Subject: frame kit for 250 mm racing quadcopters

Hello,

We run a web shop for hobby pilots who race small quadcopters over a video link. Beginners break frames every weekend, so we want our own frame kit: just the frame, in loose pieces, which the buyer puts together with hand tools. We expect to sell 5,000 a year. It may cost us €9 ex works, hardware included.

The motors sit on a 250 mm diagonal and turn 127 mm propellers. Each pulls up to 5 N and takes M2 screws on 12 and 16 mm circles, with a 6 mm clear hole for the shaft end. A 13 x 30 mm speed controller rides beside each motor. The flight controller is a 36 mm board with M3 holes on a 30.5 mm square; with its radios it stacks 30 mm high. The frame must not screen the aerials or short a bare lead.

It also carries a battery of up to 200 g on a 20 mm strap and an 80 g recording camera on a 10 mm strap. The craft flies at about 550 g and hovers at about 10,000 rpm; no more than a quarter of that shake should reach the camera. Some pilots add their own upright plate, 1.5 or 1.6 mm thick, with pairs of 9 mm tabs at 19.2 mm centres. Please leave it a place.

The bare frame should weigh at most 185 g and fit, assembled, into a 260 x 200 x 95 mm case. On short grass we want 15 mm free underneath.

It has to take a 50 N knock on one motor, up or down, a 50 N landing on one ground contact, and a 15 N skid there. A broken arm must be replaceable without stripping the craft, and one spare must fit any corner.

The maker is a circuit-board shop. There is no money for moulds or dies, and its finest cutter is 1 mm.

Regards

## Design

**What the brief comes down to**

- The worst bending is the 50 N knock at a motor. Full thrust is a tenth of it.
- 50 N on a 550 g craft is about 9 g (50/5.4), so the battery and camera mounts are checked at 9 g.
- €9, no moulds and a board shop point to flat pieces from stock sheet, with bought hardware.

**Decisions**

1. **Rotor rectangle: 200 mm wide, 150 mm long.** A square layout on the same diagonal puts the rotors 177 mm apart. With motor pads the frame is then about 206 mm long, too much for the 200 mm case. At 200 x 150 the frame measures 233 x 177 mm, and the propellers still clear each other by 23 mm fore and aft (150 − 127).

2. **Glass-epoxy sheet for every flat piece.** Carbon sheet is stiffer and lighter, but it conducts, screens aerials and costs several times as much. Aluminium sheet conducts too. FR4 is the shop's daily material, insulates and lets radio through. It bears 415 MPa in bending along the warp and 345 across. Two stock thicknesses serve: 1.6 and 3.2 mm.

3. **Four separate arms.** A one-piece cross is simpler, but one crash scraps it all, and its blank is mostly waste. Each arm is symmetric about its own centre line, so one part fits every corner.

4. **Arm thickness: 3.2 mm.** At the outer bolts, 78.5 mm from the rotor axis, the arm is 20.7 mm wide, less two 3.2 mm holes: 14.3 mm. The knock gives 50 × 78.5 / (14.3 × 3.2²/6) = 161 MPa. The 1.6 mm sheet would see four times that, about 640 MPa, and break. The shank tapers from about 22 mm at the root to 15 mm at the neck, following the moment. Between leg and body, 48 mm of arm stays free for the speed controller.

5. **Roots clamped between two like plates.** The arm's moment has to cross the body. The plates' windows leave a strip 15.5 mm wide between opposite roots. If that strip took the whole moment at the craft's centre line, 100 mm from the rotor axis, one 1.6 mm plate would see 50 × 100 / (15.5 × 1.6²/6) = 756 MPa. Two plates sharing it see 378 MPa, but 419 MPa where the sheet is at its thinnest, 1.52 mm. That is over the 415 MPa of a warp laid from arm to arm. Before release the strip must be widened by shortening the windows, or the share that the rest of the plates takes must be worked out. The 3.2 mm gap between them also hides the 1.65 mm heads of the floor screws. Floor and bottom are one part, so the shop cuts one programme.

6. **Arm bolts M3 x 12 with nylon locknuts, four to an arm.** The stack is 6.4 mm and the nut 4 mm, so 1.6 mm of thread stands past the nut. A 10 mm bolt would end inside the nylon.

7. **A 37 mm bay on eight posts.** The stack needs 30 mm, and the camera mount's rubber flanges hang 2.8 mm below the deck; 34.2 mm remains under them. The posts are stock 5 mm aluminium standoffs. Bare, they could short a lead, so each wears a shrink sleeve. The rear balls' lower flanges leave only 0.36 mm beside the posts, too little for a tube with a 0.5 mm wall; the sleeve's is 0.25 mm. The deck is 1.6 mm sheet. At 9 g the battery pushes with 18 N between posts 55 mm apart, where the cross slots leave about 25 mm of sheet: 18 × 55/4 / (25 × 1.6²/6) = 23 MPa.

8. **Camera on its own plate, floating on four rubber balls.** Strapped straight to the deck, the camera would get all the shake. Stock silicone damping balls of about 2.6 N/mm each carry 84 g of camera and plate at √(10,400/0.084)/2π = 56 Hz. Hover is 167 Hz, three times higher, so about an eighth of the shake passes. At 9 g the balls give 0.7 mm of their 3 mm. A hard crash may pull the plate off its rubber, so two loops of 1.5 mm polyester cord tie it to the deck, one on each side, through the slots and windows of both. Closed at 48 mm, a loop lets the plate rise about 3 mm, twice what the rubber gives upward.

9. **Legs that snap on.** The lowest points of the body are the arm bolts' ends, 7.2 mm below the arms. Legs reaching 25 mm down leave 17.8 mm, or 17.5 mm under two layers of insulating tape. Screwed legs would need brackets and eight or more extra fasteners; moulded ones need a mould. Instead a flat V of 1.6 mm sheet straddles each arm and springs into a notch in each edge. A leg gripping plain tapered edges could slide toward the narrow end; the notch walls prevent that. At nominal sizes, play of 0.1 mm over 3.2 mm limits leaning to 1.8°.

10. **Leads and the upright plate.** Windows in plates and deck pass leads between levels, and slots beside the lower windows take ties. Glass-epoxy edges do not conduct. Bolt heads, nuts and bolt ends do, and caps would press on the rear balls beside two deck screws. So the kit brings 1 m of PVC insulating tape, 19 mm wide and 0.13 mm thick. Two crossed 40 mm strips over each root's heads and two over its nuts take 640 mm, and a patch on each deck screw 152 mm in all; the rest serves one change of arm. Tab slots at nose and tail lie one above the other in floor and deck, so the owner's plate stands upright. They are 1.8 mm wide with relieved ends, so square tabs seat.

**Making, at 5,000 kits a year**

- Lower plates, deck, legs: drilled and routed from 1.6 mm FR4. Camera plate: routed from the same sheet. Arms: drilled and routed from 3.2 mm.
- Routing needs no dies. It leaves round inside corners, so notches and jaws get reliefs from the 1 mm cutter.
- Notches and leg jaws get a finish cut, to +0.05/0 on notch width and jaw height, because they set the leg's play.
- Warp runs along the arms, across the lower plates, from foot to ears in the legs and from nose to tail in the deck.
- Bought: 8 standoffs, 4 damping balls, 16 arm bolts, 16 locknuts, 16 M3 x 6 screws with locking patch, shrink sleeve, tape, and two cords with marks 48 mm apart. The shop shrinks the sleeves onto the standoffs with hot air.

**Assembly**

1. Put the floor screws up through the floor plate and run the standoffs on.
2. Draw the damping balls' lower flanges through the loose deck with tweezers.
3. Bolt one arm loosely between bottom plate and floor. Slide the other three in from outside and bolt them loosely too. Tighten all the nuts last, then tape heads, nuts and bolt ends.
4. Push the legs on from below.
5. Screw the deck down. The two screws beside the rear balls brush past the rubber. Tape the heads.
6. Draw the upper flanges through the camera plate. It goes on last, because it covers the front deck screws. Thread the two cords and knot them under the deck, mark to mark.

**Changing an arm.** The two outer bolts have their axes outside the deck's edge, so a straight key reaches them. The two inner ones are reached in the bay with the short end of an L-key. The tape over the root is peeled off first and renewed afterwards. With four bolts out, the arm slides outward and the deck stays on. The floor screws can be retightened with a 2 mm key through the bottom plate's matching holes.

**Check against the brief**

| Target | Verdict |
|---|---|
| 250 mm diagonal, 127 mm propellers | Met: 23 mm between propellers, 15 mm to the deck in plan |
| Motor, flight controller and tab patterns | Met: 2.2 mm slots from the 12 to the 19 mm circle around a 7 mm hole; 3.2 mm holes on a 30.5 mm square; tab slots 9.6 x 1.8 mm at 19.2 mm centres |
| 13 x 30 mm speed controller | Met: 48 mm of free arm, at least 16 mm wide |
| 30 mm stack | Met: 37 mm over the controller's holes |
| No screening, no shorts | Met by the sheet, which is all glass-epoxy, and at the posts by their sleeves. At exposed heads, nuts and bolt ends it is met only once the buyer has taped them, which takes 0.8 m of the kit's 1 m |
| Battery 200 g, camera 80 g | Battery met, by the deck's sum at 9 g: 23 of 415 MPa. Straps met: 26.5 mm slots for the 20 mm one, 13 mm slots for the 10 mm one. The camera's hold on its rubber is to be tested |
| A quarter of the shake | To be tested; estimate one eighth |
| 185 g | Estimate 169 g: sheet 117, sleeved standoffs 14, rubber 5, steel 30, tape and cords 3; to be weighed |
| Case 260 x 200 x 95 mm | Met: 233 x 177 x 82 mm |
| 15 mm free underneath | Met: 17.5 mm |
| 50 N knock | To be tested: 161 MPa in the arm's section, an estimated 230 at the hole edges, up to 419 in the thinnest lower plates, over their 415, so their strip must first be widened or its share of the moment worked out |
| 50 N landing | To be tested: arm 109 MPa at the outer bolts (50 × 53/24.4), lower plates up to 318 MPa at their thinnest (25 × 76/5.97), leg seats not worked out |
| 15 N skid | To be tested: an estimated 80 to 90 MPa in the leg and 120 on the notch walls |
| One spare arm, quick change | Met |
| €9 | Not costed; the maker's and suppliers' prices must be added up before release. Glass sheet, two thicknesses, repeated parts and stock hardware serve it; sleeves, tape and cords add to the cost |

**Trade-offs, and what must still be tried**

- Once a hard crash has pulled the camera plate off its rubber, only the cords keep it from falling on someone. They let it shift up to 12 mm sideways, and the propellers are 17.8 mm away in plan (100 − 63.5 − 18.7). But a loose plate can also swing round, and a camera may be wider than the plate; the cords' strength and reach are to be tested.
- The 2.2 mm motor slots pass M2 only; motors with M3 threads do not fit.
- Snapping a leg on takes an estimated 55 N push, still to be tried by hand.
- Stacking four loose arms at once would take a pinned jig, which the buyer would have to improvise. Hand tools must be enough, so the first arm, bolted loosely, holds the gap open for the other three. This is still to be tried before the instructions are printed.

The cords and the tape are soft and lie loose in the kit, so the model below does not show them. I hold back the release until the cords have passed their test, the lower plates' strip is settled and the prices are added up.

design.py (build123d, millimetres) builds the pieces and their assembly, and ends with product, the parts list, where each made piece names the folder of its shop programs. Its other words: bodies: what moves as one, the first standing still; joins: how the copies of a body hold; joints: a tree, each at 0 in the pose drawn; springs: their two ends; order: each copy with the way it comes from, and how far; show: about six seconds of the product at work; carries: the load of its use; yearly: how many are made in a year; spec: the ratings, loads, sizes and flows of such a product; turn: leaves its place by turning; tools: tool points with their payload.

FILE: design.py
"""250 mm quadcopter frame kit: four arms clamped between two lower plates, a deck on posts, and a camera plate on dampers."""

import math

from build123d import *


# The nose points to -y. An outline is listed as the corners of one half, each (x, y, radius).

# Sheet and fasteners
LAMINATE = "FR4"  # bare woven glass-epoxy sheet, the flame-retardant G10: E 18 GPa; it bears 415 MPa in bending along the warp, 345 across
PLATE_T, ARM_T = 1.6, 3.2
LAMINATE_GRADE = "IPC-4101 class C"  # holds the thin sheet to 0.08 and the thick one to 0.13
RELIEF_R = 0.5  # the smallest cutter, run into corners that take a square edge
M3, M3_CORE, M3_PITCH, M3_CLEAR = 3, 2.5, 0.5, 3.2
HEAD_D, HEAD_H, HEAD_RIM, HEAD_TOP_D, DOME_R = 5.7, 1.65, 0.25, 2.5, 3  # ISO 7380 M3
KEY_AF, KEY_DEPTH, TIP_CHAMFER = 2, 1.2, 0.35
ARM_BOLT_L = 12  # passes right through the nut's nylon ring, also on sheets at their thickest
POST_SCREW_L = 6  # nine turns in the post
NUT_AF, NUT_CORNER_D, NUT_HEX_H, NUT_H, NUT_COLLAR_D, NUT_CHAMFER = 5.5, 6.4, 2.4, 4, 5.2, 0.35  # ISO 10511 M3

# Rotor axes: a rectangle with a diagonal of 250
MOTOR_X, MOTOR_Y = 100, 75
SWEEP = 20  # of each arm from the cross axis

# Loads in newtons, for a craft of 550 g
THRUST = 5  # from each of the owner's motors
KNOCK = 50  # on one motor pad: 160 MPa over the arm's section at its outer bolts, 230 at the holes' edges, 140 in the leg's notches
LANDING, SKID = 50, 15  # on one foot: upward, and along or across the arm; a skid gives 90 MPa in the leg and 120 on the notches' walls

# Arm: origin on the rotor axis, x outward
PAD = [(16.3, 0, 30), (15.8, 5.5, 4), (8.5, 11.3, 7), (-8, 12.3, 6)]
NECK_X, NECK_W, NECK_R = -15, 15, 6
SHANK_TAPER = 0.045  # of each edge
ROOT_X, ROOT_END_X, ROOT_END_W, ROOT_R = -90, -96, 9, 4
SHAFT_HOLE_D = 7
MOTOR_SLOT_W, MOTOR_CIRCLES = 2.2, (12, 19)  # for the M2 screws of an 1806 motor's 12 x 16 base, with 1.5 to spare outward
TIE_HOLE_D, TIE_HOLES_X = 2.5, (-23.5, -30.5)
LEG_X = -25.5  # between the tie holes, and alike on all four arms so that one arm serves every place
NOTCH_W, NOTCH_SPAN = PLATE_T + 0.1, 13  # a notch in each edge holds the leg in its place and upright; the span is over their floors
NOTCH_RELIEF = (0.3, 0.4)  # from a notch's wall and floor to the centre of the relief in their corner
BOLT_X, BOLT_PITCH_ACROSS = -78.5, 12
BOLT_PITCH_ALONG = 10  # inner pair

# Posts: stock round M3 standoffs, in front, two middle and rear pairs
POST_PAIRS = [(17, -76.5), (17, -27.5), (17, 27.5), (15.5, 76.5)]
POST_D, POST_L, POST_CHAMFER = 5, 37, 0.2
SLEEVE_T = 0.25  # shrink sleeve that insulates each post; the rear dampers' lower flanges leave 0.36 for it
POST_THREAD_L, POST_DRILL_L, POST_MOUTH_D, DRILL_POINT = 7, 9.5, 3.2, 118

# Lower plate: the floor of the bay and the bottom are alike
NOSE_Y, TAIL_Y = -85.5, 89.5
END_W, END_RAKE, END_R, END_CORNER_R = 46, 3.3, 25, 2
FLANK = [(25, 64, 5), (33.8, 40, 2), (25, 27, 4)]  # knee, shoulder and waist, alike fore and aft
WINDOW_W, WINDOW_R, SIDE_SLOT_X, SIDE_SLOT_W = 10.5, 1.5, 10.3, 2.4
END_WINDOW_Y, END_WINDOW_L = 59, 14
BAY_WINDOW_Y, BAY_WINDOW_L, BAY_SLOT_W = 27.5, 18, 2.8
MID_WINDOW_W, MID_WINDOW_L, MID_SLOT_X = 28, 18, 18.5
CONTROLLER_PITCH = 30.5  # standard M3 pattern of a 36 mm flight controller
END_HOLE_D = 3.5

# Dog-bone slots at nose and tail for the tabs of the owner's upright camera plate, 1.5 or 1.6 thick: the deck's lie straight over the floor's
TAB_X, TAB_Y = 9.6, 71
TAB_RELIEF_PITCH, TAB_SLOT_W, TAB_RELIEF = 7.6, 1.8, (3.4, 2)

# Deck
DECK = [(0, -86.5, 40), (21, -83.3, 5), (23.5, -28, 200), (23.5, 28, 150), (18, 84.3, 4), (0, 87.2, 40)]
DECK_WINDOWS = [(-46, 30), (1, 30), (51.5, 37)]  # middle, and length from point to point
DECK_WINDOW_W, DECK_WINDOW_POINT, DECK_WINDOW_R, WAIST_W, WAIST_R = 10.8, 5, 1.3, 6.6, 40
CROSS_SLOT, CROSS_SLOTS_Y = (22, 9.5), (-23.5, 25)
STRAP_X, STRAP_W, STRAP_L, STRAPS_Y = 13, 2.5, 26.5, (1.5, 52.5)
TAIL_HOLE_D, TAIL_HOLE_Y = 2, 81.5

# Camera plate: origin amid the four dampers
MOUNT_Y, MOUNT_GAP, DAMPER_PITCH_X, DAMPER_PITCH_Y = -48, 9, 24.5, 27
MOUNT_DOWN, MOUNT_UP, MOUNT_PITCH = 3, 1.5, 4  # what the rubber gives
CAMERA_REAR_R = 9  # lets a straight driver past to the deck screws below
CAMERA = [(0, -34.3, 60), (18.7, -32.3, 3), (18.7, 21.5, CAMERA_REAR_R)]
CAMERA_WINDOWS = [(0.5, 26.5), (-24, 12.5)]  # middle and length
CAMERA_WINDOW_W, CAMERA_WINDOW_R = 12.4, 2
CAMERA_SLOT_W, CAMERA_SLOT_L, FRONT_SLOT = 1.8, 13, (10.5, -24.5)

# Damper: a stock gimbal damping ball, origin in its middle. At 40 Shore A it gives 2.6 N/mm, so an 80 g camera floats at 56 Hz, a third of the rotors' speed in a hover
FLANGE_D, FLANGE_T, FLANGE_FLAT_D, FLANGE_CROWN, FLANGE_R, DAMPER_BORE = 11.2, 2.8, 8, 0.4, 0.5, 4.2
DAMPER_NECK_D, BALL_D, BALL_SEAT_D, BALL_ROOM_D, BALL_ROOM_H = 6.5, 13.5, 8, 10.5, 7
DAMPER_H = MOUNT_GAP + 2 * (PLATE_T + FLANGE_T)

# Leg: origin in the middle of the arm's underside, y up
LEG_DROP, LEG_W, LEG_KNEE_R, FOOT_R = 25, 27, 5, 3
LEG_ANGLE = 25  # of each flank from the upright
EAR_H, EAR_R, EAR_TIP_R = 3.5, 4, 1
LEG_WINDOW_W, LEG_WINDOW_DEPTH, LEG_WINDOW_R = 13.4, 16, 2.5
LEG_HOLE_D, LEG_HOLE_Y = 2, -19.5
LEG_SQUEEZE = 0.25  # each ear is drawn unsprung, so far into its notch's floor: 13 N and 70 MPa, set by routed sizes and not by a sheet's thickness
JAW_W, JAW_H = NOTCH_SPAN - 2 * LEG_SQUEEZE, ARM_T + 0.2  # a square jaw, which takes the arm at its thickest
LIP, SEAT, JAW_LAND = 0.5, 1.2, 0.6  # reach over and under the arm, and the flat at the tip of each
LEAD_IN = 25  # of the ramp on each ear, from the upright: a push of 55 N snaps the leg on, at 175 MPa

# Heights of the undersides, and of the middle of the camera mount
ARM_Z = LEG_DROP
BOTTOM_Z = ARM_Z - PLATE_T
FLOOR_Z = ARM_Z + ARM_T
POST_Z = FLOOR_Z + PLATE_T
DECK_Z = POST_Z + POST_L
CAMERA_Z = DECK_Z + PLATE_T + MOUNT_GAP
MOUNT_Z = CAMERA_Z - MOUNT_GAP / 2

# Places
ARM_PLACES = [Location((-MOTOR_X, -MOTOR_Y, ARM_Z), 180 + SWEEP), Location((MOTOR_X, -MOTOR_Y, ARM_Z), -SWEEP),
              Location((-MOTOR_X, MOTOR_Y, ARM_Z), 180 - SWEEP), Location((MOTOR_X, MOTOR_Y, ARM_Z), SWEEP)]
ROOT_BOLTS = [(x, side * BOLT_PITCH_ACROSS / 2) for x in (BOLT_X, BOLT_X - BOLT_PITCH_ALONG) for side in (1, -1)]
ARM_BOLTS = [tuple((place * Location(bolt)).position)[:2] for place in ARM_PLACES for bolt in ROOT_BOLTS]
POSTS = [(side * x, y) for x, y in POST_PAIRS for side in (-1, 1)]
DAMPERS = [(side * DAMPER_PITCH_X / 2, MOUNT_Y + end * DAMPER_PITCH_Y / 2) for end in (-1, 1) for side in (-1, 1)]


def shank_half(x):
    """Half the width of the arm's shank at x."""
    return NECK_W / 2 + SHANK_TAPER * (NECK_X - x)


def symmetric(half, about=Axis.Y):
    """A face from the corners of one half, mirrored about that axis, each corner rounded."""
    other = [(-x, y, r) if about == Axis.Y else (x, -y, r) for x, y, r in reversed(half)]
    corners = half + [corner for corner in other if corner not in half]
    with BuildSketch(mode=Mode.PRIVATE) as sketch:
        with BuildLine():
            Polyline([(x, y) for x, y, _ in corners], close=True)
        make_face()
        for x, y, r in corners:
            if r:
                fillet(sketch.vertices().sort_by_distance((x, y, 0))[0], r)
    face = sketch.face()
    return face if face.normal_at().Z > 0 else -face


def tab_slot():
    """A slot with a relief across each end, so that a square tab seats in it."""
    with BuildSketch(mode=Mode.PRIVATE) as sketch:
        Rectangle(TAB_RELIEF_PITCH, TAB_SLOT_W)
        with GridLocations(TAB_RELIEF_PITCH, 0, 2, 1):
            SlotOverall(*TAB_RELIEF, rotation=90)
    return sketch.face()


def leg_notch():
    """A square notch that opens toward +y from its floor, with a relief in each corner."""
    from_wall, from_floor = NOTCH_RELIEF
    with BuildSketch(mode=Mode.PRIVATE) as sketch:
        Rectangle(NOTCH_W, NECK_W / 2, align=(Align.CENTER, Align.MIN))
        with Locations(*[(side * (NOTCH_W / 2 - from_wall), from_floor) for side in (-1, 1)]):
            Circle(RELIEF_R)
    return sketch.face()


def deck_window(length):
    """A waisted window with a point at each end."""
    tip, corner = length / 2, length / 2 - DECK_WINDOW_POINT
    return symmetric([(0, -tip, DECK_WINDOW_R), (DECK_WINDOW_W / 2, -corner, DECK_WINDOW_R), (WAIST_W / 2, 0, WAIST_R),
                      (DECK_WINDOW_W / 2, corner, DECK_WINDOW_R), (0, tip, DECK_WINDOW_R)])


def make_arm():
    outline = symmetric([*PAD, (NECK_X, NECK_W / 2, NECK_R), (ROOT_X, shank_half(ROOT_X), ROOT_R), (ROOT_END_X, ROOT_END_W / 2, ROOT_R)], about=Axis.X)
    inner, outer = (d / 2 for d in MOTOR_CIRCLES)
    notch = leg_notch()
    with BuildPart() as arm:
        extrude(outline, ARM_T)
        with BuildSketch():  # motor pad
            Circle(SHAFT_HOLE_D / 2)
            with PolarLocations((inner + outer) / 2, 4, start_angle=45):
                SlotCenterToCenter(outer - inner, MOTOR_SLOT_W)
        extrude(amount=ARM_T, mode=Mode.SUBTRACT)
        with BuildSketch():  # the leg's notches
            with Locations((LEG_X, 0)), PolarLocations(NOTCH_SPAN / 2, 2, start_angle=90):
                add(notch, rotation=-90)
        extrude(amount=ARM_T, mode=Mode.SUBTRACT)
        with Locations(*[(x, 0) for x in TIE_HOLES_X]):
            Hole(TIE_HOLE_D / 2)
        with Locations(*ROOT_BOLTS):
            Hole(M3_CLEAR / 2)
    return arm.part


def make_lower_plate():
    outline = symmetric([(0, NOSE_Y, END_R), (END_W / 2, NOSE_Y + END_RAKE, END_CORNER_R), *[(x, -y, r) for x, y, r in FLANK],
                         *reversed(FLANK), (END_W / 2, TAIL_Y - END_RAKE, END_CORNER_R), (0, TAIL_Y, END_R)])
    tab = tab_slot()
    with BuildPart() as plate:
        extrude(outline, PLATE_T)
        with BuildSketch():  # five cable windows, each between two tie slots, and the tab slots
            RectangleRounded(MID_WINDOW_W, MID_WINDOW_L, WINDOW_R)
            with GridLocations(2 * MID_SLOT_X, 0, 2, 1):
                SlotOverall(MID_WINDOW_L, SIDE_SLOT_W, rotation=90)
            for y, length, slot_w in ((BAY_WINDOW_Y, BAY_WINDOW_L, BAY_SLOT_W), (END_WINDOW_Y, END_WINDOW_L, SIDE_SLOT_W)):
                with GridLocations(0, 2 * y, 1, 2):
                    RectangleRounded(WINDOW_W, length, WINDOW_R)
                with GridLocations(2 * SIDE_SLOT_X, 2 * y, 2, 2):
                    SlotOverall(length, slot_w, rotation=90)
            with GridLocations(2 * TAB_X, 2 * TAB_Y, 2, 2):
                add(tab)
        extrude(amount=PLATE_T, mode=Mode.SUBTRACT)
        with Locations(*ARM_BOLTS, *POSTS):
            Hole(M3_CLEAR / 2)
        with GridLocations(CONTROLLER_PITCH, CONTROLLER_PITCH, 2, 2):
            Hole(M3_CLEAR / 2)
        with GridLocations(0, 2 * TAB_Y, 1, 2):
            Hole(END_HOLE_D / 2)
    return plate.part


def make_deck():
    outline, tab = symmetric(DECK), tab_slot()
    windows = [(y, deck_window(length)) for y, length in DECK_WINDOWS]
    with BuildPart() as deck:
        extrude(outline, PLATE_T)
        with BuildSketch():  # windows, cross slots, strap slots and tab slots
            for y, window in windows:
                with Locations((0, y)):
                    add(window)
            with Locations(*[(0, y) for y in CROSS_SLOTS_Y]):
                RectangleRounded(*CROSS_SLOT, WINDOW_R)
            with Locations(*[(side * STRAP_X, y) for y in STRAPS_Y for side in (-1, 1)]):
                SlotOverall(STRAP_L, STRAP_W, rotation=90)
            with Locations(*[(side * DAMPER_PITCH_X / 2, MOUNT_Y) for side in (-1, 1)]):
                SlotOverall(CAMERA_SLOT_L, CAMERA_SLOT_W, rotation=90)
            with GridLocations(2 * TAB_X, 2 * TAB_Y, 2, 2):
                add(tab)
        extrude(amount=PLATE_T, mode=Mode.SUBTRACT)
        with Locations(*POSTS):
            Hole(M3_CLEAR / 2)
        with Locations(*DAMPERS):
            Hole(DAMPER_NECK_D / 2)
        with Locations((0, TAIL_HOLE_Y)):
            Hole(TAIL_HOLE_D / 2)
    return deck.part


def make_camera_plate():
    outline = symmetric(CAMERA)
    with BuildPart() as plate:
        extrude(outline, PLATE_T)
        with BuildSketch():  # windows and strap slots
            for y, length in CAMERA_WINDOWS:
                with Locations((0, y)):
                    RectangleRounded(CAMERA_WINDOW_W, length, CAMERA_WINDOW_R)
            with Locations(*[(side * x, y) for x, y in ((DAMPER_PITCH_X / 2, 0), FRONT_SLOT) for side in (-1, 1)]):
                SlotOverall(CAMERA_SLOT_L, CAMERA_SLOT_W, rotation=90)
        extrude(amount=PLATE_T, mode=Mode.SUBTRACT)
        with GridLocations(DAMPER_PITCH_X, DAMPER_PITCH_Y, 2, 2):
            Hole(DAMPER_NECK_D / 2)
    return plate.part


def make_leg():
    """A spring clip: a V that is open at the top. Its ears ride up the arm's notches, and their square lips snap over its top face."""
    top, back, window = ARM_T + EAR_H, JAW_W / 2, LEG_WINDOW_W / 2
    lip, seat = back - LIP, back - SEAT
    mouth = lip + (top - JAW_H - JAW_LAND) * math.tan(math.radians(LEAD_IN))
    sine, slope = math.sin(math.radians(LEG_ANGLE)), math.tan(math.radians(LEG_ANGLE))
    foot = FOOT_R - LEG_DROP - FOOT_R / sine
    crotch = LEG_WINDOW_R - LEG_WINDOW_DEPTH - LEG_WINDOW_R / sine
    outline = symmetric([(0, foot, FOOT_R), (LEG_W / 2, foot + LEG_W / 2 / slope, LEG_KNEE_R), (LEG_W / 2, top, EAR_R),
                         (mouth, top, EAR_TIP_R), (lip, JAW_H + JAW_LAND, EAR_TIP_R), (lip, JAW_H, 0), (back, JAW_H, 0), (back, 0, 0),
                         (seat, 0, 0), (seat, -JAW_LAND, 0), (window, seat - window - JAW_LAND, LEG_WINDOW_R),
                         (window, crotch + window / slope, LEG_KNEE_R), (0, crotch, LEG_WINDOW_R)])
    with BuildPart() as leg:
        extrude(outline, PLATE_T)
        with BuildSketch():  # reliefs in the jaws' corners
            with Locations((0, RELIEF_R), (0, JAW_H - RELIEF_R)):
                SlotCenterToCenter(JAW_W, 2 * RELIEF_R)
        extrude(amount=PLATE_T, mode=Mode.SUBTRACT)
        with Locations((0, LEG_HOLE_Y)):
            Hole(LEG_HOLE_D / 2)
    return leg.part


def make_standoff():
    point = M3_CORE / 2 / math.tan(math.radians(DRILL_POINT / 2))
    with BuildPart() as post:
        Cylinder(POST_D / 2, POST_L, align=(Align.CENTER, Align.CENTER, Align.MIN))
        chamfer(post.edges().filter_by(GeomType.CIRCLE), POST_CHAMFER)
        with Locations((0, 0, POST_CHAMFER)):  # the sleeve, from chamfer to chamfer
            Cylinder(POST_D / 2 + SLEEVE_T, POST_L - 2 * POST_CHAMFER, align=(Align.CENTER, Align.CENTER, Align.MIN))
        with BuildSketch(Plane.XZ):  # a tapped hole in each end
            Polygon((0, 0), (POST_MOUTH_D / 2, 0), (M3 / 2, (POST_MOUTH_D - M3) / 2), (M3 / 2, POST_THREAD_L), (M3_CORE / 2, POST_THREAD_L),
                    (M3_CORE / 2, POST_DRILL_L), (0, POST_DRILL_L + point), align=None)
            mirror(about=Plane.ZX.offset(POST_L / 2))
        revolve(axis=Axis.Z, mode=Mode.SUBTRACT)
    return post.part


def damper_skin():
    """The damper's outside: a ball with a neck and a crowned flange at each end."""
    seat, end = MOUNT_GAP / 2, DAMPER_H / 2
    neck_and_flange = [(BALL_SEAT_D / 2, seat), (DAMPER_NECK_D / 2, seat), (DAMPER_NECK_D / 2, seat + PLATE_T), (FLANGE_D / 2, seat + PLATE_T),
                       (FLANGE_D / 2, end - FLANGE_CROWN), (FLANGE_FLAT_D / 2, end), (0, end)]
    with BuildPart() as skin:
        with BuildSketch(Plane.XZ) as section:
            with BuildLine():
                ThreePointArc((BALL_SEAT_D / 2, -seat), (BALL_D / 2, 0), (BALL_SEAT_D / 2, seat))
                Polyline(*neck_and_flange, *[(r, -z) for r, z in reversed(neck_and_flange)])
            make_face()
            fillet([v for v in section.vertices() if math.isclose(abs(v.Y), end - FLANGE_CROWN)], FLANGE_R)
        revolve(axis=Axis.Z)
    return skin.part


def damper_room(length):
    """The damper's bore, which swells inside the ball."""
    bore, swell, end = DAMPER_BORE / 2, BALL_ROOM_H / 2, length / 2
    with BuildPart() as room:
        with BuildSketch(Plane.XZ):
            with BuildLine():
                ThreePointArc((bore, -swell), (BALL_ROOM_D / 2, 0), (bore, swell))
                Polyline((bore, swell), (bore, end), (0, end), (0, -end), (bore, -end), (bore, -swell))
            make_face()
        revolve(axis=Axis.Z)
    return room.part


def make_damper():
    skin, room = damper_skin(), damper_room(DAMPER_H)
    with BuildPart() as damper:
        add(skin)
        add(room, mode=Mode.SUBTRACT)
    return damper.part


def make_screw(length):
    with BuildPart() as screw:
        with BuildSketch(Plane.XZ):
            with BuildLine():
                Polyline((HEAD_TOP_D / 2, HEAD_H), (0, HEAD_H), (0, -length), (M3 / 2 - TIP_CHAMFER, -length), (M3 / 2, TIP_CHAMFER - length),
                         (M3 / 2, 0), (HEAD_D / 2, 0), (HEAD_D / 2, HEAD_RIM))
                RadiusArc((HEAD_TOP_D / 2, HEAD_H), (HEAD_D / 2, HEAD_RIM), DOME_R)
            make_face()
        revolve(axis=Axis.Z)
        with BuildSketch(Plane.XY.offset(HEAD_H)):
            RegularPolygon(KEY_AF / 2, 6, major_radius=False)
        extrude(amount=-KEY_DEPTH, mode=Mode.SUBTRACT)
    return screw.part


def make_locknut():
    with BuildPart() as nut:
        with BuildSketch():
            RegularPolygon(NUT_AF / 2, 6, major_radius=False)
        extrude(amount=NUT_H)
        with BuildSketch(Plane.XZ):  # bore, chamfers and the collar that holds the nylon ring
            Polygon((M3 / 2, 0), (NUT_COLLAR_D / 2, 0), (NUT_CORNER_D / 2, NUT_CHAMFER), (NUT_CORNER_D / 2, NUT_HEX_H - NUT_CHAMFER), (NUT_COLLAR_D / 2, NUT_HEX_H),
                    (NUT_COLLAR_D / 2, NUT_H - NUT_CHAMFER), (NUT_COLLAR_D / 2 - NUT_CHAMFER, NUT_H), (M3 / 2, NUT_H), align=None)
        revolve(axis=Axis.Z, mode=Mode.INTERSECT)
    return nut.part


if __name__ == "__main__":
    arm, lower_plate, leg, standoff, damper = make_arm(), make_lower_plate(), make_leg(), make_standoff(), make_damper()
    arm_bolt, post_screw, locknut = make_screw(ARM_BOLT_L), make_screw(POST_SCREW_L), make_locknut()
    assembly = Compound(children=[
        Location((0, 0, FLOOR_Z)) * lower_plate,  # Lower plate-1
        Location((0, 0, BOTTOM_Z)) * lower_plate,  # Lower plate-2
        *[place * arm for place in ARM_PLACES],  # Arm
        *[place * Plane.YZ.offset(LEG_X - PLATE_T / 2).location * leg for place in ARM_PLACES],  # Leg
        *[Location((x, y, POST_Z)) * standoff for x, y in POSTS],  # Standoff
        Location((0, 0, DECK_Z)) * make_deck(),  # Deck-1
        *[Location((x, y, MOUNT_Z)) * damper for x, y in DAMPERS],  # Damper
        Location((0, MOUNT_Y, CAMERA_Z)) * make_camera_plate(),  # Camera plate-1
        *[Location((x, y, POST_Z)) * arm_bolt for x, y in ARM_BOLTS],  # Arm bolt
        *[Location((x, y, BOTTOM_Z), (180, 0, 0)) * locknut for x, y in ARM_BOLTS],  # Locknut
        *[Location((x, y, FLOOR_Z), (180, 0, 0)) * post_screw for x, y in POSTS],  # Floor screw
        *[Location((x, y, DECK_Z + PLATE_T)) * post_screw for x, y in POSTS],  # Deck screw
    ])


def copies(piece, places):
    return [f"{piece}-{n}" for n, _ in enumerate(places, 1)]


def on_arm(n, x, z):
    """A point over the centre line of arm n."""
    return list((ARM_PLACES[n - 1] * Location((x, 0, z))).position)


def screwed(screw, way, mate, numbers):
    """Steps, a pair at a time: the screw is put through and stays on its driver while its nut or post is run on from the other side."""
    return [step for n in numbers for step in ({"put": [f"{screw}-{n}"], "from": way, "travel": 15},
                                               {"put": [f"{mate}-{n}"], "from": [-v for v in way], "travel": 10})]


def bolts_of(n):
    """The numbers of the bolts in the root of arm n."""
    return range((n - 1) * len(ROOT_BOLTS) + 1, n * len(ROOT_BOLTS) + 1)


BLACK, UP, DOWN = "#1f1f22 plastic", [0, 0, 1], [0, 0, -1]

# The kit is sold bare: motors, boards, leads and battery are the owner's, so it has no drives and no cables.
# It also brings insulating tape and the camera plate's two cords, which are soft and not drawn.
product = {
    "name": "250 mm quadcopter frame kit",
    "yearly": 5000,
    "pieces": {
        "Lower plate": {"folder": "lower_plate", "material": LAMINATE, "finish": BLACK},
        "Arm": {"folder": "arm", "material": LAMINATE, "finish": BLACK},
        "Leg": {"folder": "leg", "material": LAMINATE, "finish": BLACK},
        "Deck": {"folder": "deck", "material": LAMINATE, "finish": BLACK},
        "Camera plate": {"folder": "camera_plate", "material": LAMINATE, "finish": BLACK},
        "Standoff": {"bought": f"aluminium round standoff M3 x {POST_L}, female-female, outside {POST_D}, in a black shrink sleeve {SLEEVE_T} thick",
                     "material": "aluminium 6061-T6", "finish": BLACK, "grams": 1.8,
                     "threads": [{"male": False, "d": M3, "pitch": M3_PITCH, "from": [0, 0, mouth], "to": [0, 0, end]}
                                 for mouth, end in ((0, POST_THREAD_L), (POST_L, POST_L - POST_THREAD_L))]},
        "Damper": {"bought": f"silicone damping ball {BALL_D} x {DAMPER_H:g} for {DAMPER_NECK_D} holes, 40 Shore A", "material": "silicone", "finish": "black rubber", "grams": 1.2},
        "Arm bolt": {"bought": f"ISO7380 M3x{ARM_BOLT_L}", "finish": "blackened steel"},
        "Locknut": {"bought": "ISO10511 M3", "finish": "blackened steel"},
        # The posts' screws are bought with a nylon locking patch on the thread (DIN 267-28) against the motors' shaking
        "Floor screw": {"bought": f"ISO7380 M3x{POST_SCREW_L}", "finish": "blackened steel"},
        "Deck screw": {"bought": f"ISO7380 M3x{POST_SCREW_L}", "finish": "blackened steel"},
    },
    "bodies": {"frame": ["Lower plate-1"], "camera mount": ["Camera plate-1"]},
    "joins": [*[[leg, arm, "snap"] for leg, arm in zip(copies("Leg", ARM_PLACES), copies("Arm", ARM_PLACES))],
              *[[damper, plate, "snap"] for damper in copies("Damper", DAMPERS) for plate in ("Deck-1", "Camera plate-1")]],
    # The camera plate floats on the dampers alone. They give in all directions; the joint has heave and pitch
    "joints": [{"name": "mount", "type": "turn-slide", "on": "frame", "moves": "camera mount", "at": [0, MOUNT_Y, MOUNT_Z], "axis": UP, "about": [1, 0, 0],
                "range": {"slide": [-MOUNT_DOWN, MOUNT_UP], "turn": [-MOUNT_PITCH, MOUNT_PITCH]}}],
    "springs": [{"copy": damper, "from": ["frame", [x, y, DECK_Z + PLATE_T]], "to": ["camera mount", [x, y, CAMERA_Z]]}
                for damper, (x, y) in zip(copies("Damper", DAMPERS), DAMPERS)],
    "order": [
        {"group": "floor", "steps": [{"put": ["Lower plate-1"]}, *screwed("Floor screw", DOWN, "Standoff", range(1, len(POSTS) + 1))]},
        # On the loose deck, open on both sides: each damper's flange is folded, and drawn through its hole with tweezers from behind
        {"group": "deck", "steps": [{"put": ["Deck-1"]}, {"put": copies("Damper", DAMPERS), "from": UP, "travel": 10}]},
        # The first arm is bolted loosely between the lower plates, and holds their gap open
        {"put": ["Lower plate-2"]},
        {"put": ["Arm-1"], "from": UP, "travel": 15},
        {"put": ["@floor"], "from": UP, "travel": 15},
        *screwed("Arm bolt", UP, "Locknut", bolts_of(1)),
        # The others slide in from outside, each along its own length. All nuts are tightened last
        *[step for n, place in enumerate(ARM_PLACES[1:], 2) for step in
          ({"put": [f"Arm-{n}"], "from": list(place.x_axis.direction), "travel": 30}, *screwed("Arm bolt", UP, "Locknut", bolts_of(n)))],
        # A leg goes on with a straight push; it comes off when one ear is thumbed outward
        {"put": copies("Leg", ARM_PLACES), "from": DOWN, "travel": 10},
        {"put": ["@deck"], "from": UP, "travel": 10},
        {"put": copies("Deck screw", POSTS), "from": UP, "travel": 20},
        # Last, since it covers the front screws: the upper flanges are drawn through it from above
        {"put": ["Camera plate-1"], "from": UP, "travel": 10},
    ],
    "show": [*[{"move": {"mount.slide": heave}, "seconds": 0.6} for heave in (-MOUNT_DOWN, MOUNT_UP, -MOUNT_DOWN / 2, MOUNT_UP / 2, 0)],
             *[{"move": {"mount.turn": way * MOUNT_PITCH}, "seconds": 0.6} for way in (1, -1, 1, -1, 0)]],
    "tools": [{"on": "Camera plate-1", "at": [0, MOUNT_Y, CAMERA_Z + PLATE_T], "payload_kg": 0.08}],
    "carries": [{"on": ["Camera plate-1"], "newtons": 0.8}, {"on": ["Deck-1"], "newtons": 2}, {"on": ["Lower plate-1"], "newtons": 2}],  # camera, battery, electronics
    "spec": {
        "grams": 169,  # with the tape and the cords
        "loads": [*[{"on": f"Arm-{n}", "newtons": THRUST, "way": UP, "at": on_arm(n, 0, ARM_T)} for n in range(1, len(ARM_PLACES) + 1)],
                  {"on": "Arm-1", "newtons": KNOCK, "way": UP, "at": on_arm(1, 0, 0)},
                  {"on": "Arm-4", "newtons": KNOCK, "way": DOWN, "at": on_arm(4, 0, ARM_T)},
                  {"on": "Leg-2", "newtons": LANDING, "way": UP, "at": on_arm(2, LEG_X, -LEG_DROP)},
                  *[{"on": "Leg-3", "newtons": SKID, "way": list(axis.direction), "at": on_arm(3, LEG_X, -LEG_DROP)}
                    for axis in (ARM_PLACES[2].x_axis, ARM_PLACES[2].y_axis)]],
        "mates": [["Lower plate-1", f"holes {CONTROLLER_PITCH}"]],
    },
}
